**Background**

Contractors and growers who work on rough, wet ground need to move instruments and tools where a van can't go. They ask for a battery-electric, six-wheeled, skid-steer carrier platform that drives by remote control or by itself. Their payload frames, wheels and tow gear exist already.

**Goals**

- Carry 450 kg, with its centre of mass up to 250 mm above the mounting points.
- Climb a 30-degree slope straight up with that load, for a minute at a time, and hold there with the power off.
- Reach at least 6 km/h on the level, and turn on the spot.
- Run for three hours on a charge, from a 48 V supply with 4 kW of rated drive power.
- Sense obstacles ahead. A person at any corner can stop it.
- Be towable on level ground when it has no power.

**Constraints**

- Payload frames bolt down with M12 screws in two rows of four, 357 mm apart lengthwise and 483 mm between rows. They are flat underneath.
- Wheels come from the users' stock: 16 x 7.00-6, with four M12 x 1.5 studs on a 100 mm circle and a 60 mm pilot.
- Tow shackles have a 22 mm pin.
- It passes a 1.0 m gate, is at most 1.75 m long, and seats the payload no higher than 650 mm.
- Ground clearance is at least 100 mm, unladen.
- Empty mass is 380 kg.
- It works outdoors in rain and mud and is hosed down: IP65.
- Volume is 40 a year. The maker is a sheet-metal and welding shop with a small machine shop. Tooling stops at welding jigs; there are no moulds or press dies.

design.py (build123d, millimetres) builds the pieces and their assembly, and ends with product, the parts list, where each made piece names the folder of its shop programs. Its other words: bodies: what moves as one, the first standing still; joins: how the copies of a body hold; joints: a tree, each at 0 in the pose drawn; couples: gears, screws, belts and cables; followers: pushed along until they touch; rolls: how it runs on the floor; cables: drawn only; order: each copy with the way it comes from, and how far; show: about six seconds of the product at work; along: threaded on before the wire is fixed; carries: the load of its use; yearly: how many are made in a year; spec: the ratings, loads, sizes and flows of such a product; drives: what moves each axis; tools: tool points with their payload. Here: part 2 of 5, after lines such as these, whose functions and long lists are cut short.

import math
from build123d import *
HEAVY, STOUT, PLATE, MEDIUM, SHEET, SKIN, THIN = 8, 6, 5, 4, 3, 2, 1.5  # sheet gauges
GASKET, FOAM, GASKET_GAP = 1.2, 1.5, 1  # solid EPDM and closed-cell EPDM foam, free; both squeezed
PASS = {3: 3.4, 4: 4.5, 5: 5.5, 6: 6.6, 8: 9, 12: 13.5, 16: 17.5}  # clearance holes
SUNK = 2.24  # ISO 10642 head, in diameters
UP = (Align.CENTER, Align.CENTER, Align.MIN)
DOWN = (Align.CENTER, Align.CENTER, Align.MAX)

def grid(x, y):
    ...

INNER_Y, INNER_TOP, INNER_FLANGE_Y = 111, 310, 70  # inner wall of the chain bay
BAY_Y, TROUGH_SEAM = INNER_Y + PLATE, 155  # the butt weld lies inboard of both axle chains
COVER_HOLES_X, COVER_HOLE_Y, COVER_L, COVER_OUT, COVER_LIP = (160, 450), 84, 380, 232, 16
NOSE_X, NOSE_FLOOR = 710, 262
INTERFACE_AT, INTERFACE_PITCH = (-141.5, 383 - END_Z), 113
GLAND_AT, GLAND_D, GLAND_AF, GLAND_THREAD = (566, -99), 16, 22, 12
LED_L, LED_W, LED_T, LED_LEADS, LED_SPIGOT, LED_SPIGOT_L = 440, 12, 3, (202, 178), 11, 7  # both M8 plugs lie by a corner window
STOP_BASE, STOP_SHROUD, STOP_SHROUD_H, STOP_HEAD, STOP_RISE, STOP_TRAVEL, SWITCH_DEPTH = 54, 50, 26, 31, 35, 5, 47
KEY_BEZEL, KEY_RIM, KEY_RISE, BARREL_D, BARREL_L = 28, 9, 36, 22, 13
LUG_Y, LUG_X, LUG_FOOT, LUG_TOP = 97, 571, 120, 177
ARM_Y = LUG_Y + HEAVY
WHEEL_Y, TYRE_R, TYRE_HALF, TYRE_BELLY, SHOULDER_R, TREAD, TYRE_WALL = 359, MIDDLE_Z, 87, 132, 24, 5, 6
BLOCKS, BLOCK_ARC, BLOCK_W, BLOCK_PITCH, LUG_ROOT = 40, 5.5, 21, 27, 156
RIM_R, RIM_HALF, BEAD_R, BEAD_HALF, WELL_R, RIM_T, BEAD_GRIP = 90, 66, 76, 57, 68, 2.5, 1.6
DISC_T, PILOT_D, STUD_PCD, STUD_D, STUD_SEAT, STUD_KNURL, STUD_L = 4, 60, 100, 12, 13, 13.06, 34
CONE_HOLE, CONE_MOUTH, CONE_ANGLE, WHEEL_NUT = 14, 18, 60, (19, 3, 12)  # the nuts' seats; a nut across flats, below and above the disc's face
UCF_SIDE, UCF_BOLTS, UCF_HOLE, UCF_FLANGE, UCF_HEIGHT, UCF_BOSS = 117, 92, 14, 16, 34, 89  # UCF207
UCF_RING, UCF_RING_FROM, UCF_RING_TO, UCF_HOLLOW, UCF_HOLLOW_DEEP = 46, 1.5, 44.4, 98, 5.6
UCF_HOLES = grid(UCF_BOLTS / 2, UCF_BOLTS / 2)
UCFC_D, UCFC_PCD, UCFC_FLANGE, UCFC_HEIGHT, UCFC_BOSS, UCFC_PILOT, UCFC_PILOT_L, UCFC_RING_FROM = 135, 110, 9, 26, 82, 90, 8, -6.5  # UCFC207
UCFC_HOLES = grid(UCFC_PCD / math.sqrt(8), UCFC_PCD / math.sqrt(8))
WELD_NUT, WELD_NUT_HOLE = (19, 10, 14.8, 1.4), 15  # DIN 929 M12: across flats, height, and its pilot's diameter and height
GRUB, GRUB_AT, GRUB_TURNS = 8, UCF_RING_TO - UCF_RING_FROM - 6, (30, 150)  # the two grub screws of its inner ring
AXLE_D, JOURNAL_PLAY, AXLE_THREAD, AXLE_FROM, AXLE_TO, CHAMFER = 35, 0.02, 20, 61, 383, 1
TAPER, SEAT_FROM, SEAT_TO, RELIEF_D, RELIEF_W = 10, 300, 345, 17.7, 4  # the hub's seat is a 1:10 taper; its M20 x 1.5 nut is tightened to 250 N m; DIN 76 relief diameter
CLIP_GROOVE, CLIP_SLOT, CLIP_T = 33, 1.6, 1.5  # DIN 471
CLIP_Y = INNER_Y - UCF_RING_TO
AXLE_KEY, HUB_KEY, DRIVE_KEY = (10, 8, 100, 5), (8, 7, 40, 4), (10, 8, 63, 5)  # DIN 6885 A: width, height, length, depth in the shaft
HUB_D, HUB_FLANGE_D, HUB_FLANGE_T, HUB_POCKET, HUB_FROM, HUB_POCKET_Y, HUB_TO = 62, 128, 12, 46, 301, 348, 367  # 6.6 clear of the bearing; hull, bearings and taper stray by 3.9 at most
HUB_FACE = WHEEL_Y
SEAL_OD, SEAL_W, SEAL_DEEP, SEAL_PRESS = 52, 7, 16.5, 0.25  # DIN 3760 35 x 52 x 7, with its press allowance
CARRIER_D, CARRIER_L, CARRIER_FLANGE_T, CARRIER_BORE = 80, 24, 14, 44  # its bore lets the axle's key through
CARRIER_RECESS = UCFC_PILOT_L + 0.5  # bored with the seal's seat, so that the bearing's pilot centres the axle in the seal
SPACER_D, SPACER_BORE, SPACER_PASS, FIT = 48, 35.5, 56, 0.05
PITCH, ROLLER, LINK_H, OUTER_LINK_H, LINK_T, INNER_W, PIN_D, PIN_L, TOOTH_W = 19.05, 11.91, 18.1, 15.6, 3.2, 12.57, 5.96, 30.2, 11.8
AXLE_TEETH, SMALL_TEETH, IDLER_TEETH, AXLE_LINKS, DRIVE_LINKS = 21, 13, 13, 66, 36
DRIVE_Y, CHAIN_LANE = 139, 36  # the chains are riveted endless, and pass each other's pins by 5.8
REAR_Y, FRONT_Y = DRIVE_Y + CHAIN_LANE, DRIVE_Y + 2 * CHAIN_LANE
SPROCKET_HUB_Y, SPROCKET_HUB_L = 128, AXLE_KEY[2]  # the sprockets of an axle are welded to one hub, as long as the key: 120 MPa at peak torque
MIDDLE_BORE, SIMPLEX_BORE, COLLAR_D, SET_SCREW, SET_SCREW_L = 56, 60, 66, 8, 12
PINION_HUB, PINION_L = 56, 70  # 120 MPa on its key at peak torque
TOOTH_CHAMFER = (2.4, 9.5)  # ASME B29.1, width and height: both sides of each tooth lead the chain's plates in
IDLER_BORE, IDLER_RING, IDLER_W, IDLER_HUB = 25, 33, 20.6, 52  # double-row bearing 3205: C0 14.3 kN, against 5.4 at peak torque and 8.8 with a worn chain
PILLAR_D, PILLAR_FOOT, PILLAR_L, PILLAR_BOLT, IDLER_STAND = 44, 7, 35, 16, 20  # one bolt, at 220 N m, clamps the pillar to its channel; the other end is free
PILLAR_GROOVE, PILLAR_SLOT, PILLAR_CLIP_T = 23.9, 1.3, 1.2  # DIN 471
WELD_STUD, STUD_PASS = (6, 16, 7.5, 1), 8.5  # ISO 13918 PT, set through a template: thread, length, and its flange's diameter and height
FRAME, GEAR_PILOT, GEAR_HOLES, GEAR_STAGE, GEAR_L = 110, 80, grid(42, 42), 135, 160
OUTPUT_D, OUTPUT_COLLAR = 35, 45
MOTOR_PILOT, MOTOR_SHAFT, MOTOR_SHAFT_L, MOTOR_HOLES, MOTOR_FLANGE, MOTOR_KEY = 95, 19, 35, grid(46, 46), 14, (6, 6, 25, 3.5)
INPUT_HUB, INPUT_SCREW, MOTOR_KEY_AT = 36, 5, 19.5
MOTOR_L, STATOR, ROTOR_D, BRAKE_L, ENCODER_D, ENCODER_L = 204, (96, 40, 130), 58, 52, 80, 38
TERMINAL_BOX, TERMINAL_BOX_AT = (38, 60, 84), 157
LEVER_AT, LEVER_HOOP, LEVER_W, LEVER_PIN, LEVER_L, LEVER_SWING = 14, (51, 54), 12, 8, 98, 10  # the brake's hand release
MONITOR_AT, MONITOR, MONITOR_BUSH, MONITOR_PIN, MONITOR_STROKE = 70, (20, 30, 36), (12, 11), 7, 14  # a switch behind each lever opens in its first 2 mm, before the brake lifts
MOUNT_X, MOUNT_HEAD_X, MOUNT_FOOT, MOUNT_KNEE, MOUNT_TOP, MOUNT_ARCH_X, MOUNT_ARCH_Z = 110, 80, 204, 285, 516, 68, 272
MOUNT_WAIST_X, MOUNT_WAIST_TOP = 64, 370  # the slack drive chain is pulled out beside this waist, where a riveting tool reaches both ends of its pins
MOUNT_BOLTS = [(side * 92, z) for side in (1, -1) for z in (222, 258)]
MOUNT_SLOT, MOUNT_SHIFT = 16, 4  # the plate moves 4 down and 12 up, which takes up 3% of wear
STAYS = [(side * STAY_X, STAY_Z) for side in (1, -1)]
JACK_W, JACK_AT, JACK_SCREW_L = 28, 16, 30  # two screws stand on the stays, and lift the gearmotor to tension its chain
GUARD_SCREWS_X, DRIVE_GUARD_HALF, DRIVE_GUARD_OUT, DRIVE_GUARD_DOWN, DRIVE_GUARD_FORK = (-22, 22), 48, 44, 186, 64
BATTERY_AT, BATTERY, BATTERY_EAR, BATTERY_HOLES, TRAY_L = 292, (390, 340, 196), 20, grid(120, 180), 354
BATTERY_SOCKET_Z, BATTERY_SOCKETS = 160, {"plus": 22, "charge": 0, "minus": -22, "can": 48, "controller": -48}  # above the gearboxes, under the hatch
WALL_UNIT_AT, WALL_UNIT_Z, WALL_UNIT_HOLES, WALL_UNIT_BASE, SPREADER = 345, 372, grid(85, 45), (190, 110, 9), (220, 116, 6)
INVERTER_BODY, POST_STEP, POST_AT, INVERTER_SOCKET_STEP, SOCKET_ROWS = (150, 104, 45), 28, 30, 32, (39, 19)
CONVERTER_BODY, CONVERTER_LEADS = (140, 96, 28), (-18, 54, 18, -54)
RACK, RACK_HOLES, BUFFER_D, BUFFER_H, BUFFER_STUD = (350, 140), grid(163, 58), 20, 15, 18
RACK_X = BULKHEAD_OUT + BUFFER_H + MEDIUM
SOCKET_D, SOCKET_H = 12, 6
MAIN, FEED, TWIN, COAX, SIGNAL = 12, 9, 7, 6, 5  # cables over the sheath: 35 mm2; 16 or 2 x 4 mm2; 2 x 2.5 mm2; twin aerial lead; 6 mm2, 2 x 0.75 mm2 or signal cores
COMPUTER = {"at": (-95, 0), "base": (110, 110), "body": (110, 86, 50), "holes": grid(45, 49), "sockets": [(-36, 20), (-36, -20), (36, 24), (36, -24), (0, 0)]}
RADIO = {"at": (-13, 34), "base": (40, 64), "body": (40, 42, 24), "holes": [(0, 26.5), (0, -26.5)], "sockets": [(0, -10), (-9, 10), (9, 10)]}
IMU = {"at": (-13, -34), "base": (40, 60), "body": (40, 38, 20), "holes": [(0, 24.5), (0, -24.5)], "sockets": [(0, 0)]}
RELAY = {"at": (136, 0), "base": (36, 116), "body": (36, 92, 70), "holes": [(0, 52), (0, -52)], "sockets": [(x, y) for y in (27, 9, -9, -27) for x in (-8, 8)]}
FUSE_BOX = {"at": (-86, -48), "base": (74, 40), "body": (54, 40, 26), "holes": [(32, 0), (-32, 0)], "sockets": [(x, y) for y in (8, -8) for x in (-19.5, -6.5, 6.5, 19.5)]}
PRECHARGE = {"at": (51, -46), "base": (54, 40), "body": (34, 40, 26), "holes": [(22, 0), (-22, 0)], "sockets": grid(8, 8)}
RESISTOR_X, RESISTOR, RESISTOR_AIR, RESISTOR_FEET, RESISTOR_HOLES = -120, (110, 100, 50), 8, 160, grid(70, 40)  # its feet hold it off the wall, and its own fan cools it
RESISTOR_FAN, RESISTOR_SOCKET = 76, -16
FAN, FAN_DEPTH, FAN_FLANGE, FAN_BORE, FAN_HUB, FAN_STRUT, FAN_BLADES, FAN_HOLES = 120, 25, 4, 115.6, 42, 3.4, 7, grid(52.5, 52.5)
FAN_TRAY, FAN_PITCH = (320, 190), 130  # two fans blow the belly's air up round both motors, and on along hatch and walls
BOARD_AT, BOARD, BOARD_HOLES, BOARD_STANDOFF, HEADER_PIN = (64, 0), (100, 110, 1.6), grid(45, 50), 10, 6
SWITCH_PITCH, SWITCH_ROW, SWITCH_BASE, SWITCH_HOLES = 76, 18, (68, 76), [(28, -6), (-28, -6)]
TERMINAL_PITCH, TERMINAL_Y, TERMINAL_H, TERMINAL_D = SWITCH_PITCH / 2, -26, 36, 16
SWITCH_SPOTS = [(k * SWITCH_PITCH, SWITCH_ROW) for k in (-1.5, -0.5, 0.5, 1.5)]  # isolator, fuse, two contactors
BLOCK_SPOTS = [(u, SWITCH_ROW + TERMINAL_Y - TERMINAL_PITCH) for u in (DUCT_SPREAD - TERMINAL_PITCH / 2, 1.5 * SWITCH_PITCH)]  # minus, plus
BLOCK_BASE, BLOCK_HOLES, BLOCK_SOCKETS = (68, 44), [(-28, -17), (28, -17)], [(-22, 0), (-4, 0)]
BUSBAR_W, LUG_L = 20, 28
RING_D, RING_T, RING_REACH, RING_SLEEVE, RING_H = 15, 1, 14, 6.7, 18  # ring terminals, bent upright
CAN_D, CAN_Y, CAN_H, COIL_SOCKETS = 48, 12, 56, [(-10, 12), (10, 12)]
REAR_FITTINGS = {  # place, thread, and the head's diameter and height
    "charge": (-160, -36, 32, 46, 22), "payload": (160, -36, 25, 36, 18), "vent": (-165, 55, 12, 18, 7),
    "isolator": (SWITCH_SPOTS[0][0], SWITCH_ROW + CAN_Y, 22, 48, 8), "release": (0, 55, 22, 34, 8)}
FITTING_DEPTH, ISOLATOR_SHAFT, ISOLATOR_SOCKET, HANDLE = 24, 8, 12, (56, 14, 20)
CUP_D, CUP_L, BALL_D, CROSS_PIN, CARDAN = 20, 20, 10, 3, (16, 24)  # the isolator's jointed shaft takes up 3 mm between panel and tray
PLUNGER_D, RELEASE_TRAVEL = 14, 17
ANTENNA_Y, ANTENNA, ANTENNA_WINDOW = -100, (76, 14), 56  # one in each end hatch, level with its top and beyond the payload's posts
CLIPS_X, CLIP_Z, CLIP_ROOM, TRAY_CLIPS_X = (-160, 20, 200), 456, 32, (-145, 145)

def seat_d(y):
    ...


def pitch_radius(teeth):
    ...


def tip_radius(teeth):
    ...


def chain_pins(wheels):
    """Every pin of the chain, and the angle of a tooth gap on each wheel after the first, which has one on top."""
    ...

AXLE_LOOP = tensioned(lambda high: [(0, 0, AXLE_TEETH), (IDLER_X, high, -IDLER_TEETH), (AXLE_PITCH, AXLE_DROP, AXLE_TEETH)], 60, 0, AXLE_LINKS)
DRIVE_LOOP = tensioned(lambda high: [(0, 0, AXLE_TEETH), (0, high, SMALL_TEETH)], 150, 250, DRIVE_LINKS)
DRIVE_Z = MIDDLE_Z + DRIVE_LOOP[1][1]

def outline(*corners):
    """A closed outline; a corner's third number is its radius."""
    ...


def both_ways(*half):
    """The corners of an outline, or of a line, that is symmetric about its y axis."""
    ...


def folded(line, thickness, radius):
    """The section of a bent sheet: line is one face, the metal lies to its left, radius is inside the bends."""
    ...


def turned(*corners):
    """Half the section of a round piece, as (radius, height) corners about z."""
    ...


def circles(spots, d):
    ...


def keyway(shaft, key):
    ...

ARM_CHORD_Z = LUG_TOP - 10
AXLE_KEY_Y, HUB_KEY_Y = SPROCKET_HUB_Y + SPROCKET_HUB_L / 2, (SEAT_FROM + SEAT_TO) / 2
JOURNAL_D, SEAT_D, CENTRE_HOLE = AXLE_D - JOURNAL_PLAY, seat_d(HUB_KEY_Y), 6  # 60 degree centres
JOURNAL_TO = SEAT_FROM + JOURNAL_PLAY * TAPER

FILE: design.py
AXLE_PROFILE = [(d / 2, y - AXLE_FROM) for d, y in (
    (JOURNAL_D - 2 * CHAMFER, AXLE_FROM), (JOURNAL_D, AXLE_FROM + CHAMFER),
    (JOURNAL_D, CLIP_Y - CLIP_SLOT), (CLIP_GROOVE, CLIP_Y - CLIP_SLOT), (CLIP_GROOVE, CLIP_Y), (JOURNAL_D, CLIP_Y), (JOURNAL_D, JOURNAL_TO),
    (seat_d(SEAT_TO - CHAMFER), SEAT_TO - CHAMFER), (seat_d(SEAT_TO) - 2 * CHAMFER, SEAT_TO), (RELIEF_D, SEAT_TO), (RELIEF_D, SEAT_TO + RELIEF_W),
    (AXLE_THREAD, SEAT_TO + RELIEF_W), (AXLE_THREAD, AXLE_TO - 2 * CHAMFER), (AXLE_THREAD - 4 * CHAMFER, AXLE_TO))]


def make_axle():
    length, centre = AXLE_TO - AXLE_FROM, CENTRE_HOLE / 2 / math.tan(math.radians(30))
    with BuildPart() as axle:
        revolve(turned((0, centre), (CENTRE_HOLE / 2, 0), *AXLE_PROFILE, (CENTRE_HOLE / 2, length), (0, length - centre)), Axis.Z)
        for shaft, y, (width, height, length, depth) in ((AXLE_D, AXLE_KEY_Y, AXLE_KEY), (SEAT_D, HUB_KEY_Y, HUB_KEY)):
            with BuildSketch(Plane.YZ.offset(shaft / 2 - depth)):
                with Locations((0, y - AXLE_FROM)):
                    SlotOverall(length, width, rotation=90)
            extrude(amount=height, mode=Mode.SUBTRACT)
    return axle.part


HUB_PROFILE = [(d / 2, y - HUB_FROM) for d, y in (
    (seat_d(HUB_FROM) + CHAMFER, HUB_FROM), (HUB_D - 2 * CHAMFER, HUB_FROM), (HUB_D, HUB_FROM + CHAMFER), (HUB_D, HUB_FACE - HUB_FLANGE_T),
    (HUB_FLANGE_D, HUB_FACE - HUB_FLANGE_T), (HUB_FLANGE_D, HUB_FACE), (PILOT_D - 0.2, HUB_FACE), (PILOT_D - 0.2, HUB_TO - CHAMFER),
    (PILOT_D - 0.2 - 2 * CHAMFER, HUB_TO), (HUB_POCKET, HUB_TO), (HUB_POCKET, HUB_POCKET_Y), (seat_d(HUB_POCKET_Y), HUB_POCKET_Y),
    (seat_d(HUB_FROM + CHAMFER / 2), HUB_FROM + CHAMFER / 2))]
STUD_SPOTS = [(STUD_PCD / 2, 0), (0, STUD_PCD / 2), (-STUD_PCD / 2, 0), (0, -STUD_PCD / 2)]


def make_hub():
    with BuildPart() as hub:
        revolve(turned(*HUB_PROFILE), Axis.Z)
        extrude(keyway(SEAT_D, HUB_KEY), HUB_POCKET_Y - HUB_FROM, dir=(0, 0, 1), mode=Mode.SUBTRACT)
        with Locations(*STUD_SPOTS):
            Hole(STUD_SEAT / 2)
    return hub.part


CARRIER_OUTSIDE = [(CARRIER_D / 2 - CHAMFER, -CARRIER_L), (CARRIER_D / 2, CHAMFER - CARRIER_L), (CARRIER_D / 2, -CARRIER_FLANGE_T), (UCFC_D / 2, -CARRIER_FLANGE_T), (UCFC_D / 2, 0)]
CARRIER_INSIDE = [(UCFC_PILOT / 2 + CHAMFER, 0), (UCFC_PILOT / 2, -CHAMFER), (UCFC_PILOT / 2, -CARRIER_RECESS), (SEAL_OD / 2 + CHAMFER / 2, -CARRIER_RECESS),
                  (SEAL_OD / 2, -CARRIER_RECESS - CHAMFER), (SEAL_OD / 2, -SEAL_DEEP), (CARRIER_BORE / 2, -SEAL_DEEP), (CARRIER_BORE / 2, -CARRIER_L)]


def make_seal_carrier():  # faced and bored once it is welded in; the side wall closes its threads from behind
    with BuildPart() as carrier:
        revolve(turned(*CARRIER_OUTSIDE, *CARRIER_INSIDE), Axis.Z)
        with Locations(*UCFC_HOLES):
            Hole(6)
    return carrier.part


SPACER_FROM = INNER_Y - UCF_RING_FROM


def make_bush(outside, bore, length):
    with BuildPart() as bush:
        Cylinder(outside / 2, length, align=UP)
        Hole(bore / 2)
        chamfer(bush.edges().filter_by(GeomType.CIRCLE), CHAMFER / 2)
    return bush.part


def make_axle_spacer():
    return make_bush(SPACER_D, SPACER_BORE, SPROCKET_HUB_Y - SPACER_FROM)


MIDDLE_SEAT, SIMPLEX_SEAT = MIDDLE_BORE - 2 * FIT, SIMPLEX_BORE - 2 * FIT
SPROCKET_HUB_PROFILE = [(d / 2, y - SPROCKET_HUB_Y) for d, y in (
    (MIDDLE_SEAT - 2 * CHAMFER, SPROCKET_HUB_Y), (MIDDLE_SEAT, SPROCKET_HUB_Y + CHAMFER), (MIDDLE_SEAT, DRIVE_Y + TOOTH_W), (SIMPLEX_SEAT, DRIVE_Y + TOOTH_W),
    (SIMPLEX_SEAT, REAR_Y + TOOTH_W), (COLLAR_D, REAR_Y + TOOTH_W), (COLLAR_D, FRONT_Y), (SIMPLEX_SEAT, FRONT_Y),
    (SIMPLEX_SEAT, SPROCKET_HUB_Y + SPROCKET_HUB_L - CHAMFER), (SIMPLEX_SEAT - 2 * CHAMFER, SPROCKET_HUB_Y + SPROCKET_HUB_L))]
SET_SCREW_AT = (REAR_Y + TOOTH_W + FRONT_Y) / 2 - SPROCKET_HUB_Y


def led_in_bore(d, length):
    """The corners of a bore with a lead-in at each end, from the far end back."""
    return [(d / 2 + CHAMFER, length), (d / 2, length - CHAMFER), (d / 2, CHAMFER), (d / 2 + CHAMFER, 0)]


def make_sprocket_hub():
    with BuildPart() as hub:
        revolve(turned(*SPROCKET_HUB_PROFILE, *led_in_bore(AXLE_D, SPROCKET_HUB_L)), Axis.Z)
        extrude(keyway(AXLE_D, AXLE_KEY), SPROCKET_HUB_L, dir=(0, 0, 1), mode=Mode.SUBTRACT)
        with Locations(Location((COLLAR_D / 2, 0, SET_SCREW_AT), (0, 90, 0))):
            Hole(SET_SCREW / 2, COLLAR_D / 2)
    return hub.part


def make_drive_sprocket():
    tip, (wide, high) = tip_radius(SMALL_TEETH), TOOTH_CHAMFER
    with BuildPart() as sprocket:
        with BuildSketch():
            add(tooth_ring(SMALL_TEETH))
        extrude(amount=TOOTH_W)
        for face, way in ((0, 1), (TOOTH_W, -1)):
            revolve(turned((tip - high, face), (tip + high, face), (tip + high, face + 2 * way * wide)), Axis.Z, mode=Mode.SUBTRACT)
        Cylinder(PINION_HUB / 2, PINION_L, align=UP)
        chamfer(sprocket.edges().group_by(Axis.Z)[-1], CHAMFER)
        revolve(turned((0, 0), (0, PINION_L), *led_in_bore(OUTPUT_D, PINION_L)), Axis.Z, mode=Mode.SUBTRACT)
        extrude(keyway(OUTPUT_D, DRIVE_KEY), PINION_L, dir=(0, 0, 1), mode=Mode.SUBTRACT)
    return sprocket.part


PILLAR_SEAT, PILLAR_SHOULDER, PILLAR_CLIP = IDLER_BORE - JOURNAL_PLAY, IDLER_STAND - IDLER_W / 2, IDLER_STAND + IDLER_W / 2
PILLAR_PROFILE = [(d / 2, z) for d, z in (
    (PILLAR_SEAT - 2 * CHAMFER, PILLAR_L), (PILLAR_SEAT, PILLAR_L - CHAMFER),
    (PILLAR_SEAT, PILLAR_CLIP + PILLAR_SLOT), (PILLAR_GROOVE, PILLAR_CLIP + PILLAR_SLOT), (PILLAR_GROOVE, PILLAR_CLIP), (PILLAR_SEAT, PILLAR_CLIP),
    (PILLAR_SEAT, PILLAR_SHOULDER), (IDLER_RING - 1, PILLAR_SHOULDER), (IDLER_RING - 1, PILLAR_FOOT), (PILLAR_D, PILLAR_FOOT), (PILLAR_D, 0))]


def make_idler_pillar():
    with BuildPart() as pillar:
        revolve(turned(*PILLAR_PROFILE, (PILLAR_BOLT / 2, 0), (PILLAR_BOLT / 2, PILLAR_L)), Axis.Z)
    return pillar.part


MOUNT_SPOTS, STAY_SPOTS = [[(x, z - DRIVE_Z) for x, z in spots] for spots in (MOUNT_BOLTS, STAYS)]


def make_motor_plate():
    foot, knee, arch, waist, top = [z - DRIVE_Z for z in (MOUNT_FOOT, MOUNT_KNEE, MOUNT_ARCH_Z, MOUNT_WAIST_TOP, MOUNT_TOP)]
    with BuildPart() as plate:
        with BuildSketch():
            add(outline(*both_ways((MOUNT_ARCH_X, arch, 10), (MOUNT_ARCH_X, foot, 6), (MOUNT_X, foot, 6), (MOUNT_X, knee, 10),
                                   (MOUNT_WAIST_X, knee + MOUNT_X - MOUNT_WAIST_X, 20), (MOUNT_WAIST_X, waist, 20),
                                   (MOUNT_HEAD_X, waist + MOUNT_HEAD_X - MOUNT_WAIST_X, 20), (MOUNT_HEAD_X, top, 2))))
            Circle(GEAR_PILOT / 2 + 0.15, mode=Mode.SUBTRACT)
            add(circles(MOUNT_SPOTS, WELD_NUT_HOLE), mode=Mode.SUBTRACT)
            with Locations(*[(x, z - MOUNT_SHIFT) for x, z in STAY_SPOTS]):
                SlotCenterToCenter(MOUNT_SLOT, PASS[12], rotation=90, mode=Mode.SUBTRACT)
        extrude(amount=-HEAVY)
        with Locations(*GEAR_HOLES):
            CounterSinkHole(PASS[8] / 2, SUNK * 4, counter_sink_angle=90)
    return plate.part


JACK_HOLES, DRIVE_GUARD_HOLES = [(x, JACK_AT) for x, _ in STAYS], [(x, JACK_AT) for x in GUARD_SCREWS_X]


def make_jack_bar():
    with BuildPart() as bar:
        with BuildSketch():
            add(outline(*both_ways((MOUNT_HEAD_X - SKIN, 0), (MOUNT_HEAD_X - SKIN, JACK_W, 6))))
            add(circles(JACK_HOLES, 8), mode=Mode.SUBTRACT)
            add(circles(DRIVE_GUARD_HOLES, 4), mode=Mode.SUBTRACT)
        extrude(amount=-HEAVY)
    return bar.part


def make_drive_guard():  # forked round the sprocket's hub
    with BuildPart() as guard:
        with BuildSketch(Plane.YZ):
            add(folded([(STOUT, 0), (DRIVE_GUARD_OUT, 0), (DRIVE_GUARD_OUT, -DRIVE_GUARD_DOWN)], SKIN, SKIN))
        extrude(amount=DRIVE_GUARD_HALF, both=True)
        with BuildSketch(Plane.XZ.offset(-DRIVE_GUARD_OUT)):
            with Locations((0, -DRIVE_GUARD_DOWN)):
                SlotCenterToCenter(2 * (DRIVE_GUARD_DOWN + DRIVE_Z - MOUNT_TOP), DRIVE_GUARD_FORK, rotation=90)
        extrude(amount=-SKIN, mode=Mode.SUBTRACT)
        with Locations(*[(x, y, SKIN) for x, y in DRIVE_GUARD_HOLES]):
            Hole(PASS[4] / 2, SKIN)
    return guard.part


def make_chain_cover():
    with BuildPart() as cover:
        with BuildSketch(Plane.YZ):
            add(folded([(COVER_OUT, -COVER_LIP), (COVER_OUT, SKIN), (INNER_FLANGE_Y, SKIN)], SKIN, SKIN))
        extrude(amount=COVER_L / 2, both=True)
        with Locations(*[(k * (COVER_HOLES_X[1] - COVER_HOLES_X[0]) / 2, COVER_HOLE_Y, SKIN) for k in (1, -1)]):
            Hole(PASS[5] / 2, SKIN)
    return cover.part


# Trays and bars for the electrics

TRAY_HOLES = [(x - BATTERY_AT, side * COVER_HOLE_Y) for x in COVER_HOLES_X for side in (1, -1)]


def make_battery_tray():
    long, wide = TRAY_L, BATTERY[1] + 2 * BATTERY_EAR
    with BuildPart() as tray:
        with BuildSketch():
            RectangleRounded(long, wide, 12)
            RectangleRounded(long - 130, wide - 70, 20, mode=Mode.SUBTRACT)
            add(circles(BATTERY_HOLES, 6), mode=Mode.SUBTRACT)
        extrude(amount=-HEAVY)
        with Locations(*TRAY_HOLES):
            CounterSinkHole(PASS[5] / 2, SUNK * 5 / 2, counter_sink_angle=90)
    return tray.part


FAN_SPOTS, FAN_TRAY_HOLES = [(k * FAN_PITCH / 2, 0) for k in (1, -1)], grid((COVER_HOLES_X[1] - COVER_HOLES_X[0]) / 2, COVER_HOLE_Y)


def make_fan_tray():
    with BuildPart() as tray:
        with BuildSketch():
            RectangleRounded(*FAN_TRAY, 8)
            add(circles(FAN_SPOTS, FAN_BORE), mode=Mode.SUBTRACT)
            add(circles(moved(FAN_SPOTS, FAN_HOLES), PASS[4]), mode=Mode.SUBTRACT)
            add(circles(FAN_TRAY_HOLES, PASS[5]), mode=Mode.SUBTRACT)
        extrude(amount=SKIN)
    return tray.part


def make_spreader():
    with BuildPart() as spreader:
        with BuildSketch():
            RectangleRounded(*SPREADER[:2], 8)
            add(circles(WALL_UNIT_HOLES, PASS[5]), mode=Mode.SUBTRACT)
        extrude(amount=SPREADER[2])
    return spreader.part


def moved(spots, holes):
    return [(x + u, y + v) for x, y in spots for u, v in holes]


CONTROL_SCREWS = [hole for unit in (COMPUTER, RADIO, IMU, RELAY) for hole in moved([unit["at"]], unit["holes"])]
POWER_SCREWS = moved(SWITCH_SPOTS, SWITCH_HOLES) + moved(BLOCK_SPOTS, BLOCK_HOLES) + [hole for unit in (FUSE_BOX, PRECHARGE) for hole in moved([unit["at"]], unit["holes"])]
BOARD_SCREWS = moved([BOARD_AT], BOARD_HOLES)


def make_rack(tapped):
    with BuildPart() as rack:
        with BuildSketch():
            RectangleRounded(*RACK, 8)
            add(circles(RACK_HOLES, PASS[6]), mode=Mode.SUBTRACT)
            for d, holes in tapped.items():
                add(circles(holes, d), mode=Mode.SUBTRACT)
        extrude(amount=-MEDIUM)
    return rack.part


def make_control_tray():
    return make_rack({4: CONTROL_SCREWS, 3: BOARD_SCREWS})


def make_power_tray():
    return make_rack({4: POWER_SCREWS})


def make_busbar():
    with BuildPart() as bar:
        with BuildSketch():
            SlotCenterToCenter(TERMINAL_PITCH, BUSBAR_W)
            with GridLocations(TERMINAL_PITCH, 0, 2, 1):
                Circle(PASS[8] / 2, mode=Mode.SUBTRACT)
        extrude(amount=SHEET)
    return bar.part


def make_controller_board():
    with BuildPart() as board:
        with BuildSketch():
            Rectangle(*BOARD[:2])
            add(circles(BOARD_HOLES, 3.2), mode=Mode.SUBTRACT)
        extrude(amount=BOARD[2])
    return board.part


# Bought: wheels


def make_rim():
    web, bead = BEAD_R - RIM_T, BEAD_HALF + RIM_T
    barrel = [(RIM_R - RIM_T, RIM_HALF), (RIM_R - RIM_T - 0.5, bead + 0.5), (web, bead), (web, 40), (WELL_R, 33)]
    with BuildPart() as rim:
        revolve(Plane.XZ * folded(both_sides(*barrel), RIM_T, 2), Axis.Z)
        revolve(turned((PILOT_D / 2, 0), (WELL_R + 1, 0), (WELL_R + 1, 20), (WELL_R - 2, 20), (WELL_R - 2, DISC_T, 4), (PILOT_D / 2, DISC_T)), Axis.Z)
        with Locations(*[(x, y, DISC_T) for x, y in STUD_SPOTS]):
            CounterSinkHole(CONE_HOLE / 2, CONE_MOUTH / 2, DISC_T, counter_sink_angle=CONE_ANGLE)
        with Locations(Rot(0, 0, -45) * Pos(WELL_R + 1, 0, 28) * Rot(0, -55, 0)):  # the valve
            Cylinder(3.5, 22, align=UP)
    return rim.part


def both_sides(*half):
    """The corners of a round piece's section that is symmetric about z = 0."""
    return [*half, *[(r, -z, *rest) for r, z, *rest in reversed(half)]]


def make_tyre():
    toe, floor, beyond = (BEAD_R - BEAD_GRIP, BEAD_HALF - 10), TYRE_R - TREAD + 0.5, TYRE_HALF + TREAD
    with BuildSketch() as section:
        add(outline(*both_sides(toe, (BEAD_R - BEAD_GRIP, BEAD_HALF, 6), (RIM_R + 0.5, BEAD_HALF + 0.5), (RIM_R + 1.5, BEAD_HALF + 8, 4), (TYRE_BELLY, TYRE_HALF + 0.5, 70), (TYRE_R, TYRE_HALF - 1.5, SHOULDER_R))))
        add(outline(*both_sides(toe, (RIM_R + 6, BEAD_HALF - 4, 10), (TYRE_BELLY, TYRE_HALF - TYRE_WALL, 60), (TYRE_R - TREAD - TYRE_WALL, TYRE_HALF - 13, 24))), mode=Mode.SUBTRACT)
    cut, step = outline(*both_sides((TYRE_R + TREAD, beyond), (LUG_ROOT, beyond), (LUG_ROOT, TYRE_HALF - 2), (floor, TYRE_HALF - 8, SHOULDER_R))), 360 / BLOCKS
    with BuildPart() as grooves:  # across the tread and down both shoulders; the blocks of two rows are staggered like bricks
        for row, count in enumerate((5, 4)):
            revolve(Rot(0, 0, row * step + BLOCK_ARC / 2) * (Plane.XZ * cut), Axis.Z, step - BLOCK_ARC)
            with BuildSketch(Plane.XZ.rotated((0, 0, row * step - BLOCK_ARC / 2))):
                with Locations((floor, 0)), GridLocations(0, BLOCK_PITCH, 1, count):
                    Rectangle(TYRE_R + TREAD - floor, BLOCK_PITCH - BLOCK_W, align=(Align.MIN, Align.CENTER))
            revolve(axis=Axis.Z, revolution_arc=BLOCK_ARC)
    with BuildPart() as tyre:
        revolve(Plane.XZ * section.sketch, Axis.Z)
        with PolarLocations(0, BLOCKS // 2):
            add(grooves.part, mode=Mode.SUBTRACT, clean=False)
    return tyre.part


def make_wheel_stud():
    with BuildPart() as stud:
        Cylinder(9, 4, align=DOWN)
        Cylinder(STUD_KNURL / 2, HUB_FLANGE_T - 2, align=UP)  # knurled
        Cylinder(STUD_D / 2, STUD_L, align=UP)
        chamfer(stud.edges().group_by(Axis.Z)[-1], CHAMFER)
    return stud.part


def make_wheel_nut():
    flats, below, above = WHEEL_NUT
    slope = math.tan(math.radians(CONE_ANGLE / 2))
    neck = (flats - CONE_MOUTH) / 2 / slope
    with BuildPart() as nut:
        with BuildSketch(Plane.XY.offset(neck)):
            RegularPolygon(flats / 2, 6, major_radius=False)
        extrude(amount=above - neck)
        with Locations((0, 0, -below)):
            Cone(CONE_MOUTH / 2 - below * slope, flats / 2, below + neck, align=UP)
        Hole(STUD_D / 2)
    return nut.part


# Bought: bearings, seals, sprockets and chains


def make_bearing_housing():
    with BuildPart() as housing:
        with BuildSketch():
            RectangleRounded(UCF_SIDE, UCF_SIDE, (UCF_SIDE - UCF_BOLTS) / 2)
            add(circles(UCF_HOLES, UCF_HOLE), mode=Mode.SUBTRACT)
        extrude(amount=UCF_FLANGE)
        with Locations((0, 0, UCF_FLANGE)):
            Cone(UCF_BOSS / 2, UCF_BOSS / 2 - 3, UCF_HEIGHT - UCF_FLANGE, align=UP)
        with Locations(Location((0, 0, UCF_HEIGHT - 8), (-90, 0, 0))):  # grease nipple
            Cylinder(3.5, UCF_BOSS / 2 + 6, align=UP)
        Cylinder(UCF_HOLLOW / 2, UCF_HOLLOW_DEEP, align=UP, mode=Mode.SUBTRACT)
        Cylinder(32, 9, align=UP, mode=Mode.SUBTRACT)
        with Locations((0, 0, UCF_HEIGHT)):
            Hole(32, 5)
        Hole(UCF_RING / 2 + FIT)
    return housing.part

def make_outer_bearing_housing():
    with BuildPart() as housing:
        with BuildSketch():
            Circle(UCFC_D / 2)
            add(circles(UCFC_HOLES, UCF_HOLE), mode=Mode.SUBTRACT)
        extrude(amount=UCFC_FLANGE)
        Cylinder((UCFC_PILOT - FIT) / 2, UCFC_PILOT_L, align=DOWN)
        chamfer(housing.edges().group_by(Axis.Z)[0], CHAMFER)
        with Locations((0, 0, UCFC_FLANGE)):
            Cone(UCFC_BOSS / 2, UCFC_BOSS / 2 - 1, UCFC_HEIGHT - UCFC_FLANGE, align=UP)
        with Locations(Location((0, 0, UCFC_HEIGHT - 8), (-90, 0, 0))):  # grease nipple
            Cylinder(3.5, UCFC_BOSS / 2 + 8, align=UP)
        with Locations((0, 0, UCFC_HEIGHT), Location((0, 0, -UCFC_PILOT_L), (180, 0, 0))):
            Hole(32, 5)
        Hole(UCF_RING / 2 + FIT)
    return housing.part


def make_ring(outside, bore, length):
    with BuildPart() as ring:
        Cylinder(outside / 2, length, align=UP)
        Hole(bore / 2)
    return ring.part


GRUB_SEATS = [Rot(0, 0, turn) * Location((AXLE_D / 2 + GRUB, 0, GRUB_AT), (0, 90, 0)) for turn in GRUB_TURNS]


def make_bearing_ring():
    with BuildPart() as ring:
        add(make_ring(UCF_RING, AXLE_D, UCF_RING_TO - UCF_RING_FROM))
        with Locations(*GRUB_SEATS):
            Cylinder(GRUB / 2, GRUB + 1, align=DOWN, mode=Mode.SUBTRACT)
    return ring.part


def make_shaft_seal():
    r, out = JOURNAL_D / 2, (SEAL_OD + SEAL_PRESS) / 2
    with BuildPart() as seal:
        revolve(turned((out, 0), (out, SEAL_W), (r + 1.5, SEAL_W), (r, SEAL_W - 0.4), (r, SEAL_W - 0.8), (r + 1.5, SEAL_W - 2), (r, 2), (r + 1.6, 0.4),
                       (r + 2.6, 1.4), (r + 2.2, SEAL_W - 2), (out - 2.4, SEAL_W - 2), (out - 2.4, 0)), Axis.Z)
    return seal.part


def make_circlip(groove, thickness):
    with BuildPart() as clip:
        with BuildSketch():
            with Locations((0, 0.8)):
                Circle(groove / 2 + 3.1)
            with GridLocations(10, 0, 2, 1):
                with Locations((0, -groove / 2 - 2)):
                    Circle(3)
                    Circle(1.25, mode=Mode.SUBTRACT)
            Circle(groove / 2, mode=Mode.SUBTRACT)
            Rectangle(5, groove, align=(Align.CENTER, Align.MAX), mode=Mode.SUBTRACT)
        extrude(amount=-thickness)
    return clip.part


def make_key(key):
    width, height, length, _ = key
    with BuildPart() as part:
        with BuildSketch(Plane.YZ):
            SlotOverall(length, width, rotation=90)
        extrude(amount=height)
    return part.part


def tooth_ring(teeth):
    """The ISO 606 tooth form, with a gap toward +x."""
    pitch, seat, flank = pitch_radius(teeth), 0.515 * ROLLER, 0.12 * ROLLER * (teeth + 2)
    spread, tip = math.radians(68 - 45 / teeth), tip_radius(teeth)
    way = Vector(-math.cos(spread), math.sin(spread))
    root, centre = Vector(pitch, 0) + way * seat, Vector(pitch, 0) + way * (seat + flank)
    turn = math.atan2(centre.Y, centre.X) - math.acos((centre.length**2 + tip**2 - flank**2) / (2 * centre.length * tip))
    top = Vector(math.cos(turn), math.sin(turn)) * tip
    middle = centre + ((root + top) / 2 - centre).normalized() * flank
    flip = lambda p: Vector(p.X, -p.Y)
    with BuildSketch() as ring:
        with BuildLine():
            for k in range(teeth):
                at = lambda p, more=0: p.rotate(Axis.Z, (k + more) * 360 / teeth)
                ThreePointArc(at(flip(top)), at(flip(middle)), at(flip(root)))
                ThreePointArc(at(flip(root)), at(Vector(pitch - seat, 0)), at(root))
                ThreePointArc(at(root), at(middle), at(top))
                Line(at(top), at(flip(top), 1))
        make_face()
    return ring.sketch


def make_plate_sprocket(bore):
    with BuildPart() as sprocket:
        with BuildSketch():
            add(tooth_ring(AXLE_TEETH))
        extrude(amount=TOOTH_W)
        Hole(bore / 2)
    return sprocket.part


def make_axle_sprocket():
    return make_plate_sprocket(SIMPLEX_BORE)


def make_middle_sprocket():
    return make_plate_sprocket(MIDDLE_BORE)


def make_idler():
    with BuildPart() as idler:
        with BuildSketch():
            add(tooth_ring(IDLER_TEETH))
        extrude(amount=TOOTH_W / 2, both=True)
        Cylinder(IDLER_HUB / 2, IDLER_W - 2)
        Hole(IDLER_RING / 2 + FIT)
    return idler.part


def make_idler_ring():
    return make_ring(IDLER_RING, IDLER_BORE, IDLER_W)


def make_chain(wheels):
    pins = chain_pins(wheels)[0]
    links = [Location((a + b) / 2, (0, 0, math.degrees(math.atan2(b.Y - a.Y, b.X - a.X)))) for a, b in zip(pins, pins[1:] + pins[:1])]
    edge = INNER_W / 2 + LINK_T
    with BuildSketch() as inner_plates:
        with Locations(*links[::2]):
            SlotCenterToCenter(PITCH, LINK_H)
    with BuildSketch() as outer_plates:
        with Locations(*links[1::2]):
            SlotCenterToCenter(PITCH, OUTER_LINK_H)
    with BuildPart() as chain:
        extrude(Pos(0, 0, -edge) * circles(pins, ROLLER), 2 * edge)
        for plates, middle in ((inner_plates, edge - LINK_T / 2), (outer_plates, edge + LINK_T / 2)):
            for side in (1, -1):
                extrude(Pos(0, 0, side * middle - LINK_T / 2) * plates.sketch, LINK_T, clean=False)
        extrude(Pos(0, 0, -PIN_L / 2) * circles(pins, PIN_D), PIN_L, clean=False)
    return chain.part


def make_axle_chain():
    return make_chain(AXLE_LOOP)


def make_drive_chain():
    return make_chain(DRIVE_LOOP)


# Bought: the gearmotor. The gearbox's z is its output, and its input points along -x

INPUT_AXIS = Plane((0, 0, -FRAME / 2), x_dir=(0, 1, 0), z_dir=(-1, 0, 0))
OUTPUT_L, DRIVE_KEY_Y = DRIVE_Y - BAY_Y + PINION_L - 0.5, DRIVE_Y + PINION_L / 2
BEVEL_D, BEVEL_FACE, PINION_D = 84, -35, 38
INPUT_PROFILE = [(PINION_D / 2 - 6, 24), (PINION_D / 2, 42), (12.5, 42), (12.5, GEAR_L - 42), (INPUT_HUB / 2, GEAR_L - 42), (INPUT_HUB / 2, GEAR_L - 5)]
INPUT_SEAT = Location((INPUT_HUB / 2, 0, GEAR_L - MOTOR_KEY_AT), (0, 90, 0))  # the set screw on the motor's key


def make_gearbox_case():
    with BuildPart() as case:
        Box(FRAME, FRAME, FRAME, align=DOWN)
        chamfer(case.edges().filter_by(Axis.Z).group_by(Axis.X)[-1], 5)
        Cylinder(GEAR_PILOT / 2, PLATE, align=UP)
        with BuildSketch(INPUT_AXIS):
            Circle(FRAME / 2 - 2)
        extrude(amount=GEAR_STAGE)
        with BuildSketch(INPUT_AXIS.offset(GEAR_STAGE)):
            RectangleRounded(FRAME, FRAME, 8)
            add(circles(MOTOR_HOLES, 8), mode=Mode.SUBTRACT)
        extrude(amount=GEAR_L - GEAR_STAGE)
        revolve(turned((0, PLATE), (OUTPUT_COLLAR / 2 + FIT, PLATE), (OUTPUT_COLLAR / 2 + FIT, -20), (BEVEL_D / 2 + 3, -20), (BEVEL_D / 2 + 3, -80),
                       (OUTPUT_COLLAR / 2 + FIT, -80), (OUTPUT_COLLAR / 2 + FIT, 10 - FRAME - FIT), (0, 10 - FRAME - FIT)), Axis.Z, mode=Mode.SUBTRACT)
        revolve(INPUT_AXIS * turned((0, 30), (21, 30), (21, 46), (12.5 + FIT, 46), (12.5 + FIT, GEAR_L - 43), (24, GEAR_L - 43), (24, GEAR_L - 4),
                                    (MOTOR_PILOT / 2, GEAR_L - 4), (MOTOR_PILOT / 2, GEAR_L), (0, GEAR_L)), Axis(INPUT_AXIS.origin, INPUT_AXIS.z_dir), mode=Mode.SUBTRACT)
        with Locations(*GEAR_HOLES):
            Hole(4, 16)
        with Locations(Location((MOTOR_KEY_AT - GEAR_L, 0, -FRAME / 2), (90, 0, 0))):  # for the key of that screw
            Hole(INPUT_SCREW)
    return case.part


def make_gearbox_output():
    shoulder, r = DRIVE_Y - BAY_Y, (OUTPUT_D - JOURNAL_PLAY) / 2
    width, height, length, depth = DRIVE_KEY
    with BuildPart() as output:
        revolve(turned((0, 10 - FRAME), (OUTPUT_COLLAR / 2, 10 - FRAME), (OUTPUT_COLLAR / 2, BEVEL_FACE), (BEVEL_D / 2, BEVEL_FACE), (BEVEL_D / 2, -20 - FIT),
                       (OUTPUT_COLLAR / 2, -20 - FIT), (OUTPUT_COLLAR / 2, shoulder), (r, shoulder), (r, OUTPUT_L - CHAMFER),
                       (r - CHAMFER, OUTPUT_L), (6, OUTPUT_L), (6, OUTPUT_L - 24), (0, OUTPUT_L - 24)), Axis.Z)
        with BuildSketch(Plane.YZ.offset(OUTPUT_D / 2 - depth)):
            with Locations((0, DRIVE_KEY_Y - BAY_Y)):
                SlotOverall(length, width, rotation=90)
        extrude(amount=height, mode=Mode.SUBTRACT)
    return output.part


def make_gearbox_input():
    with BuildPart() as shaft:
        revolve(turned((0, 24), *INPUT_PROFILE, (MOTOR_SHAFT / 2, GEAR_L - 5), (MOTOR_SHAFT / 2, GEAR_L - MOTOR_SHAFT_L - 2), (0, GEAR_L - MOTOR_SHAFT_L - 2)), Axis.Z)
        extrude(Pos(0, 0, GEAR_L - MOTOR_SHAFT_L) * keyway(MOTOR_SHAFT, MOTOR_KEY), MOTOR_SHAFT_L, dir=(0, 0, 1), mode=Mode.SUBTRACT)
        with Locations(INPUT_SEAT):
            Cylinder(INPUT_SCREW / 2, INPUT_HUB / 2, align=DOWN, mode=Mode.SUBTRACT)
    return shaft.part


def socket_sketch(*places, d=SOCKET_D):
    """Sketches for keyed sockets, to be extruded from a unit's face."""
    with BuildSketch() as sketch:
        with Locations(*places):
            Circle(d / 2)
            Rectangle(2, d / 2 + 1, align=(Align.CENTER, Align.MIN))
    return sketch.sketch


def make_motor_housing():  # z runs toward the tail, x is up
    high, wide, long = TERMINAL_BOX
    with BuildPart() as housing:
        with BuildSketch():
            RectangleRounded(FRAME, FRAME, 8)
            add(circles(MOTOR_HOLES, PASS[8]), mode=Mode.SUBTRACT)
        extrude(amount=MOTOR_FLANGE)
        with BuildSketch():
            RegularPolygon(FRAME / 2, 8, major_radius=False, rotation=22.5)
        extrude(amount=MOTOR_L)
        Cylinder(MOTOR_PILOT / 2, 3, align=DOWN)
        with Locations((FRAME / 2 + high / 2 - 2, 0, TERMINAL_BOX_AT)):
            Box(high + 4, wide, long)
        with Locations((0, 0, MOTOR_FLANGE + 6)):
            Cylinder(STATOR[0] / 2, MOTOR_L - 2 * (MOTOR_FLANGE + 6), align=UP, mode=Mode.SUBTRACT)
        Hole(MOTOR_SHAFT / 2 + FIT)
    return housing.part


def make_motor_stator():
    return make_ring(STATOR[0], ROTOR_D + 2, STATOR[2])


def make_motor_rotor():
    with BuildPart() as rotor:
        with Locations((0, 0, -MOTOR_SHAFT_L)):
            Cylinder(MOTOR_SHAFT / 2, MOTOR_SHAFT_L + MOTOR_L + BRAKE_L + ENCODER_L / 2, align=UP)
        with Locations((MOTOR_SHAFT / 2 - MOTOR_KEY[3], 0, -MOTOR_KEY_AT)):
            add(make_key(MOTOR_KEY))
        with Locations((0, 0, STATOR[1])):
            Cylinder(ROTOR_D / 2, STATOR[2], align=UP)
        with Locations((0, 0, MOTOR_FLANGE + 6 + FIT)):  # the collars between the bearings
            Cylinder(MOTOR_SHAFT / 2 + 3, MOTOR_L - 2 * (MOTOR_FLANGE + 6 + FIT), align=UP)
        with Locations((0, 0, MOTOR_L + 0.3)):  # brake disc
            Cylinder(FRAME / 2 - 12, 8, align=UP)
        with Locations((0, 0, MOTOR_L + BRAKE_L + ENCODER_L / 2 - 3)):  # code disc
            Cylinder(ENCODER_D / 2 - 14, 3, align=UP)
    return rotor.part


def make_tail_unit(d, length, room, room_deep, through):
    with BuildPart() as unit:
        Cylinder(d / 2, length, align=UP)
        Cylinder(room / 2, room_deep, align=UP, mode=Mode.SUBTRACT)
        if through:
            Hole(MOTOR_SHAFT / 2 + 1)
        with Locations(Location((0, 0, length - 14), (-90, 0, 0)), Location((0, 0, length - 14), (90, 0, 0))):  # its flying lead leaves by the gland on either side
            with Locations((0, 0, d / 2 - 2)):
                Cylinder(SOCKET_D / 2, SOCKET_H + 2, align=UP)
    return unit.part


def make_motor_brake():
    with BuildPart() as brake:
        add(make_tail_unit(FRAME - 14, BRAKE_L, FRAME - 22, 8.6, True))
        with BuildSketch(Plane.XY.offset(BRAKE_L)):  # the stop for the release cable's sheath, which also carries the switch
            add(outline((FRAME / 2 - 10, -12), (LEVER_L + 8, -12, 4), (LEVER_L + 8, 12, 4), (FRAME / 2 - 10, 12)))
            add(circles([(MONITOR_AT, 0)], MONITOR_BUSH[0] + 0.3), mode=Mode.SUBTRACT)
            add(circles([(LEVER_L, 0)], SIGNAL + 0.5), mode=Mode.SUBTRACT)
        extrude(amount=-MEDIUM)
        with Locations(*[Location((0, side * (FRAME / 2 - 7), LEVER_AT), (-side * 90, 0, 0)) for side in (1, -1)]):
            Hole(LEVER_PIN / 2 + FIT, LEVER_PIN)
    return brake.part


def make_brake_lever():
    inside, outside = LEVER_HOOP
    with BuildPart() as lever:
        with BuildSketch():
            Circle(outside)
            Circle(inside, mode=Mode.SUBTRACT)
            with Locations((-LEVER_W / 2, 0)):
                Rectangle(outside, 2 * outside, align=(Align.MAX, Align.CENTER), mode=Mode.SUBTRACT)
        extrude(amount=LEVER_W / 2, both=True)
        with Locations(((inside + LEVER_L + LEVER_W / 2) / 2, 0)):
            Box(LEVER_L + LEVER_W / 2 - inside, LEVER_W, STOUT)
        with Locations(*[Location((0, side * (outside - 1), 0), (-side * 90, 0, 0)) for side in (1, -1)]):
            Cylinder(LEVER_PIN / 2, LEVER_W, align=DOWN)
    return lever.part


MONITOR_REACH = BRAKE_L - LEVER_AT - STOUT / 2  # from the switch's shoulder to the lever


def make_release_switch():
    bush, long = MONITOR_BUSH
    with BuildPart() as switch:
        Box(*MONITOR, align=UP)
        Cylinder(bush / 2, long, align=DOWN)
        with BuildSketch(Plane.XZ):
            add(socket_sketch((0, MONITOR[2] - SOCKET_D)))
        extrude(amount=MONITOR[1] / 2 + SOCKET_H, both=True)
        with Locations((0, 0, MONITOR_STROKE)):
            Cylinder(MONITOR_PIN / 2 + FIT, long + MONITOR_STROKE, align=DOWN, mode=Mode.SUBTRACT)
    return switch.part


def make_release_plunger():
    with BuildPart() as plunger:
        revolve(turned((0, 0), (MONITOR_PIN / 2, 0), (MONITOR_PIN / 2, -MONITOR_REACH, 3), (0, -MONITOR_REACH)), Axis.Z)
    return plunger.part


def make_motor_encoder():
    return make_tail_unit(ENCODER_D, ENCODER_L, ENCODER_D - 24, ENCODER_L / 2 + 4, False)


# Bought: electrics


def make_battery():
    long, wide, high = BATTERY
    with BuildPart() as battery:
        with BuildSketch():
            RectangleRounded(long, wide, 10)
        extrude(amount=high)
        with BuildSketch():
            RectangleRounded(long - 100, wide + 2 * BATTERY_EAR, 6)
            add(circles(BATTERY_HOLES, PASS[6]), mode=Mode.SUBTRACT)
        extrude(amount=PLATE)
        with BuildSketch(Plane.YZ.offset(-long / 2)):
            add(socket_sketch(*[(y, BATTERY_SOCKET_Z) for y in BATTERY_SOCKETS.values()], d=18))
        extrude(amount=-SOCKET_H)
        with Locations((0, 0, high)), GridLocations(long - 100, 0, 2, 1):  # two sunk handles, for hands or a hoist
            Box(60, 120, 45, align=DOWN, mode=Mode.SUBTRACT)
            Box(14, 120, 10, align=DOWN)
    return battery.part


def make_wall_unit(body, posts, sockets):
    with BuildPart() as unit:
        with BuildSketch():
            RectangleRounded(*WALL_UNIT_BASE[:2], 6)
            add(circles(WALL_UNIT_HOLES, PASS[5]), mode=Mode.SUBTRACT)
        extrude(amount=WALL_UNIT_BASE[2])
        with BuildSketch(Plane.XY.offset(WALL_UNIT_BASE[2])):
            RectangleRounded(*body[:2], 6)
        extrude(amount=body[2])
        with Locations(*[Location((x, body[1] / 2, z), (-90, 0, 0)) for x, z in posts]):
            Cylinder(8, 10, align=UP)
        if sockets:  # on both ends, where a plug has room
            with BuildSketch(Plane.YZ):
                add(socket_sketch(*sockets))
            extrude(amount=body[0] / 2 + SOCKET_H, both=True)
    return unit.part


def make_inverter():
    return make_wall_unit(INVERTER_BODY, [(k * POST_STEP, POST_AT) for k in range(-2, 3)], [(k * INVERTER_SOCKET_STEP, z) for k in (-1, 0, 1) for z in SOCKET_ROWS])


def make_converter():
    return make_wall_unit(CONVERTER_BODY, [(x, POST_AT - 8) for x in CONVERTER_LEADS], [])


def make_braking_resistor():  # air enters by the fan's grille and leaves by the louvres at both ends
    long, wide, high = RESISTOR
    top = RESISTOR_AIR + high
    with BuildPart() as resistor:
        with BuildSketch():
            RectangleRounded(RESISTOR_FEET, wide, 3)
            add(circles(RESISTOR_HOLES, STUD_PASS), mode=Mode.SUBTRACT)
        extrude(amount=SHEET)
        Box(long, wide, top, align=UP)
        Box(long - 2 * SHEET, wide, RESISTOR_AIR, align=UP, mode=Mode.SUBTRACT)
        with BuildSketch(Plane.XY.offset(top)):
            for d in range(RESISTOR_FAN, 28, -12):
                Circle(d / 2)
                Circle(d / 2 - MEDIUM, mode=Mode.SUBTRACT)
        extrude(amount=-SKIN, mode=Mode.SUBTRACT)
        with Locations((0, wide / 4, top - high / 2)), GridLocations(long, 8, 2, 5):
            Box(2 * SKIN, PLATE, high - 10, mode=Mode.SUBTRACT)
        with BuildSketch(Plane.YZ):
            add(socket_sketch(*[(RESISTOR_SOCKET, SPREADER[2] + z) for z in SOCKET_ROWS]))
        extrude(amount=long / 2 + SOCKET_H, both=True)
    return resistor.part


def make_fan_frame():  # it blows toward its struts, at z = 0
    with BuildPart() as frame:
        with BuildSketch(Plane.XY, Plane.XY.offset(FAN_DEPTH - FAN_FLANGE)):
            RectangleRounded(FAN, FAN, 6)
            add(circles(FAN_HOLES, 4.3), mode=Mode.SUBTRACT)
        extrude(amount=FAN_FLANGE)
        Cylinder(FAN / 2 - 0.2, FAN_DEPTH, align=UP)
        Hole(FAN_BORE / 2)
        with BuildSketch():
            Circle(FAN_HUB / 2)
            with PolarLocations(0, 2, angular_range=180):
                Rectangle(FAN_BORE + 1, FAN_STRUT + 1)
        extrude(amount=FAN_STRUT)
    return frame.part


def make_fan_rotor():
    low, high, tip = FAN_STRUT + 0.4, FAN_DEPTH - 0.5, FAN_BORE / 2 - 3
    with BuildPart() as rotor:
        with Locations((0, 0, low)):
            Cylinder(FAN_HUB / 2, high - low, align=UP)
        with PolarLocations(FAN_HUB / 2 - 3, FAN_BLADES), Locations(Location((0, 0, (low + high) / 2), (45, 0, 0))):
            Box(tip + 3 - FAN_HUB / 2, 24, THIN, align=(Align.MIN, Align.CENTER, Align.CENTER))
    return rotor.part


def make_tray_unit(unit):
    with BuildPart() as box:
        with BuildSketch():
            RectangleRounded(*unit["base"], 3)
            add(circles(unit["holes"], PASS[4]), mode=Mode.SUBTRACT)
        extrude(amount=SHEET)
        with BuildSketch():
            RectangleRounded(*unit["body"][:2], 3)
        extrude(amount=unit["body"][2])
        with BuildSketch(Plane.XY.offset(unit["body"][2])):
            add(socket_sketch(*unit["sockets"]))
        extrude(amount=SOCKET_H)
    return box.part


TERMINALS = [(-TERMINAL_PITCH / 2, TERMINAL_Y), (TERMINAL_PITCH / 2, TERMINAL_Y)]


def make_power_switch(kind):
    with BuildPart() as unit:
        with BuildSketch():
            RectangleRounded(*SWITCH_BASE, 5)
            add(circles(SWITCH_HOLES, PASS[4]), mode=Mode.SUBTRACT)
        extrude(amount=SHEET)
        with Locations((0, TERMINAL_Y, 0)):
            Box(TERMINAL_PITCH + TERMINAL_D + 4, TERMINAL_D + 8, TERMINAL_H - 4, align=UP)
        with Locations(*TERMINALS):
            Cylinder(TERMINAL_D / 2, TERMINAL_H, align=UP)
        with Locations(*[(x, y, TERMINAL_H) for x, y in TERMINALS]):
            Hole(4, 14)
        with Locations((0, CAN_Y, 0)):
            if kind == "fuse":
                Box(CAN_D - 6, CAN_D + 4, TERMINAL_H - 6, align=UP)
            else:
                Cylinder(CAN_D / 2 + 2, CAN_H - 20, align=UP)
                Cylinder(CAN_D / 2, CAN_H, align=UP)
        if kind == "contactor":
            with BuildSketch(Plane.XY.offset(CAN_H)):
                add(socket_sketch(*COIL_SOCKETS))
            extrude(amount=SOCKET_H)
        if kind == "isolator":
            with Locations((0, CAN_Y, CAN_H)):
                Hole(ISOLATOR_SHAFT / 2 + FIT, ISOLATOR_SOCKET)
    return unit.part


def make_power_block():
    with BuildPart() as block:
        with BuildSketch():
            RectangleRounded(*BLOCK_BASE, 4)
            add(circles(BLOCK_HOLES, PASS[4]), mode=Mode.SUBTRACT)
        extrude(amount=SHEET)
        Box(BLOCK_BASE[0] - 4, 22, TERMINAL_H - 10, align=UP)
        with Locations(*BLOCK_SOCKETS):
            Cylinder(7.5, TERMINAL_H - 4, align=UP)
        with Locations((TERMINAL_PITCH / 2, 0)):
            Cylinder(TERMINAL_D / 2, TERMINAL_H, align=UP)
        with Locations((TERMINAL_PITCH / 2, 0, TERMINAL_H)):
            Hole(4, 14)
    return block.part


def make_cable_lug():
    with BuildPart() as lug:
        with BuildSketch():
            Circle(TERMINAL_D / 2)
            Rectangle(TERMINAL_D - 4, LUG_L / 2, align=(Align.CENTER, Align.MAX))
            Circle(PASS[8] / 2, mode=Mode.SUBTRACT)
        extrude(amount=SHEET)
        with Locations(Location((0, 1 - LUG_L / 2, 6), (90, 0, 0))):
            Cylinder(6, LUG_L / 2 + 1, align=UP)
    return lug.part


def make_ring_terminal():
    with BuildPart() as terminal:
        with BuildSketch():
            Circle(RING_D / 2)
            Rectangle(RING_REACH, RING_SLEEVE - 1, align=(Align.MIN, Align.CENTER))
            Circle(PASS[8] / 2, mode=Mode.SUBTRACT)
        extrude(amount=RING_T)
        with Locations((RING_REACH, 0)):
            Cylinder(RING_SLEEVE / 2, RING_H, align=UP)
    return terminal.part


def make_cable_tie():  # round the right bumper arm's top chord and the lidar's lead
    lead, band = GLAND_AT[1] + SIGNAL / 2, 0.8
    with BuildPart() as tie:
        with BuildSketch(Plane.YZ):
            with Locations(((lead - ARM_Y - MEDIUM) / 2, (ARM_CHORD_Z + LUG_TOP) / 2)):
                wide, high = lead + ARM_Y + MEDIUM, LUG_TOP - ARM_CHORD_Z
                RectangleRounded(wide + 2 * band, high + 2 * band, band)
                Rectangle(wide, high, mode=Mode.SUBTRACT)
        extrude(amount=1.25, both=True)
    return tie.part


def make_buffer():
    with BuildPart() as buffer:
        Cylinder(BUFFER_D / 2, BUFFER_H, align=UP)
        with Locations((0, 0, BUFFER_H / 2)):
            Cylinder(3, BUFFER_H + 2 * BUFFER_STUD)
    return buffer.part


def make_grommet(hole, bore):
    lip = hole / 2 + (hole - bore) / 3
    with BuildPart() as grommet:
        revolve(turned((bore / 2, -SKIN), (lip, -SKIN), (lip, 0), (hole / 2, 0), (hole / 2, PLATE), (lip, PLATE), (lip, PLATE + SKIN), (bore / 2, PLATE + SKIN)), Axis.Z)
    return grommet.part


def make_cable_clip():
    with BuildPart() as clip:
        with BuildSketch(Plane.YZ):
            add(outline(*both_ways((CLIP_ROOM / 2 + 8, 0), (CLIP_ROOM / 2 + 8, 2), (CLIP_ROOM / 2 + THIN, 2), (CLIP_ROOM / 2 + THIN, 17, 4))))
            add(outline(*both_ways((CLIP_ROOM / 2, 2), (CLIP_ROOM / 2, 15.5, 2.5))), mode=Mode.SUBTRACT)
        extrude(amount=10, both=True)
    return clip.part


PANEL_SEALS = {  # bore and outside: each is as wide as the head that sits on it
    "Stop seal": (BARREL_D, STOP_BASE), "Key seal": (BARREL_D, KEY_BEZEL), "Gland seal": (GLAND_D, GLAND_AF),
    **{f"{name.capitalize()} seal": sizes[2:4] for name, sizes in REAR_FITTINGS.items()}}


def make_panel_seal(name):
    bore, outside = PANEL_SEALS[name]
    return make_ring(outside, bore, GASKET)


def make_gland():
    with BuildPart() as gland:
        with BuildSketch(Plane.XY.offset(GASKET_GAP)):
            RegularPolygon(GLAND_AF / 2, 6, major_radius=False)
        extrude(amount=PLATE - GASKET_GAP)
        revolve(turned((0, -GLAND_THREAD), (GLAND_D / 2, -GLAND_THREAD), (GLAND_D / 2, 6), (9.5, 6), (9.5, 20, 5), (0, 20)), Axis.Z)
        Hole(2.6)
    return gland.part


def make_fitting(name, bore=0):  # a sealed panel fitting
    *_, hole, head, high = REAR_FITTINGS[name]
    with BuildPart() as fitting:
        with Locations((0, 0, GASKET_GAP)):
            Cylinder(head / 2, high - GASKET_GAP, align=UP)
            Cylinder(hole / 2, FITTING_DEPTH + GASKET_GAP, align=DOWN)
        fillet(fitting.edges().group_by(Axis.Z)[-1], 2)
        if bore:
            Hole(bore / 2 + FIT)
    return fitting.part


def make_antenna():  # its flange is taped under the hatch, and its radome fills the window
    flange, high = ANTENNA
    with BuildPart() as antenna:
        Cylinder(flange / 2, high, align=DOWN)
        Cylinder(ANTENNA_WINDOW / 2 - 0.25, SHEET, align=UP)
        with Locations(Location((0, 0, -high / 2 - CHAMFER / 2), (-90, 0, 0))):
            Cylinder(SOCKET_D / 2, flange / 2 + SOCKET_H, align=UP)
    return antenna.part


def make_grip(name, spindle, turn):
    """A bar handle whose spindle runs through its panel fitting."""
    bezel = REAR_FITTINGS[name][4] + FIT
    with BuildPart() as handle:
        with BuildSketch(Plane.XY.offset(bezel)):
            SlotOverall(*HANDLE[:2], rotation=turn)
        extrude(amount=HANDLE[2])
        with Locations((0, 0, bezel)):
            Cylinder(HANDLE[1], PLATE, align=UP)
            Cylinder(spindle / 2, bezel + FITTING_DEPTH + FIT, align=DOWN)
    return handle.part


def make_release_handle():
    return make_grip("release", PLUNGER_D, 0)


CUP_MOUTH = -FITTING_DEPTH - FIT - CUP_L


def make_isolator_handle():  # its funnel finds the shaft's ball as the panel goes on
    with BuildPart() as handle:
        add(make_grip("isolator", ISOLATOR_SHAFT, 90))
        with Locations(Location((0, 0, CUP_MOUTH), (180, 0, 0))):
            Cylinder(CUP_D / 2, CUP_L, align=DOWN)
            CounterSinkHole(BALL_D / 2 + 2 * FIT, CUP_D / 2 - 1, CUP_L - MEDIUM, counter_sink_angle=70)
            Box(CROSS_PIN + 4 * FIT, CUP_D, CUP_L - MEDIUM, align=DOWN, mode=Mode.SUBTRACT)
    return handle.part


def make_isolator_shaft():
    switch, ball = RACK_X + CAN_H - NOSE_X - GASKET_GAP - SHEET, CUP_MOUTH + CUP_L / 2
    with BuildPart() as shaft:
        with Locations((0, 0, switch + SKIN)):
            Cylinder(ISOLATOR_SHAFT / 2, ISOLATOR_SOCKET + 1, align=DOWN)
            Cylinder(CARDAN[0] / 2, CARDAN[1], align=UP)
            Cylinder(CROSS_PIN, ball - switch - SKIN, align=UP)
        with Locations((0, 0, ball)):
            Sphere(BALL_D / 2)
            Cylinder(CROSS_PIN / 2, CUP_D - 2, rotation=(90, 0, 0))
    return shaft.part


def make_panel_nut(d):
    with BuildPart() as nut:
        with BuildSketch():
            RegularPolygon(d / 2 + 3, 6 if d < 20 else 12, major_radius=False)
            Circle(d / 2, mode=Mode.SUBTRACT)
        extrude(amount=-PLATE)
    return nut.part


def make_interface_box():
    with BuildPart() as box:
        Box(INTERFACE_PITCH + 14, 34, 22, align=UP)
        with GridLocations(INTERFACE_PITCH, 0, 2, 1):
            Cylinder(2, 10, align=UP, mode=Mode.SUBTRACT)
        with BuildSketch(Plane.XY.offset(22)):
            add(socket_sketch((-35, 0), (35, 0)))
        extrude(amount=SOCKET_H)
    return box.part


def make_led_bar():
    with BuildPart() as bar:
        Box(LED_L, LED_W, LED_T, align=UP)
        with Locations(*[(u, 0) for u in LED_LEADS]):
            Cylinder(LED_SPIGOT / 2 - 0.1, LED_SPIGOT_L, align=DOWN)
    return bar.part


def make_barrel():  # IEC 60947-5-1, 22 mm
    with BuildPart() as barrel:
        with Locations((0, 0, -BARREL_L)):
            Cylinder(BARREL_D / 2, BARREL_L + GASKET_GAP, align=UP)
            Box(3, 24, 3, align=UP, mode=Mode.SUBTRACT)
    return barrel.part
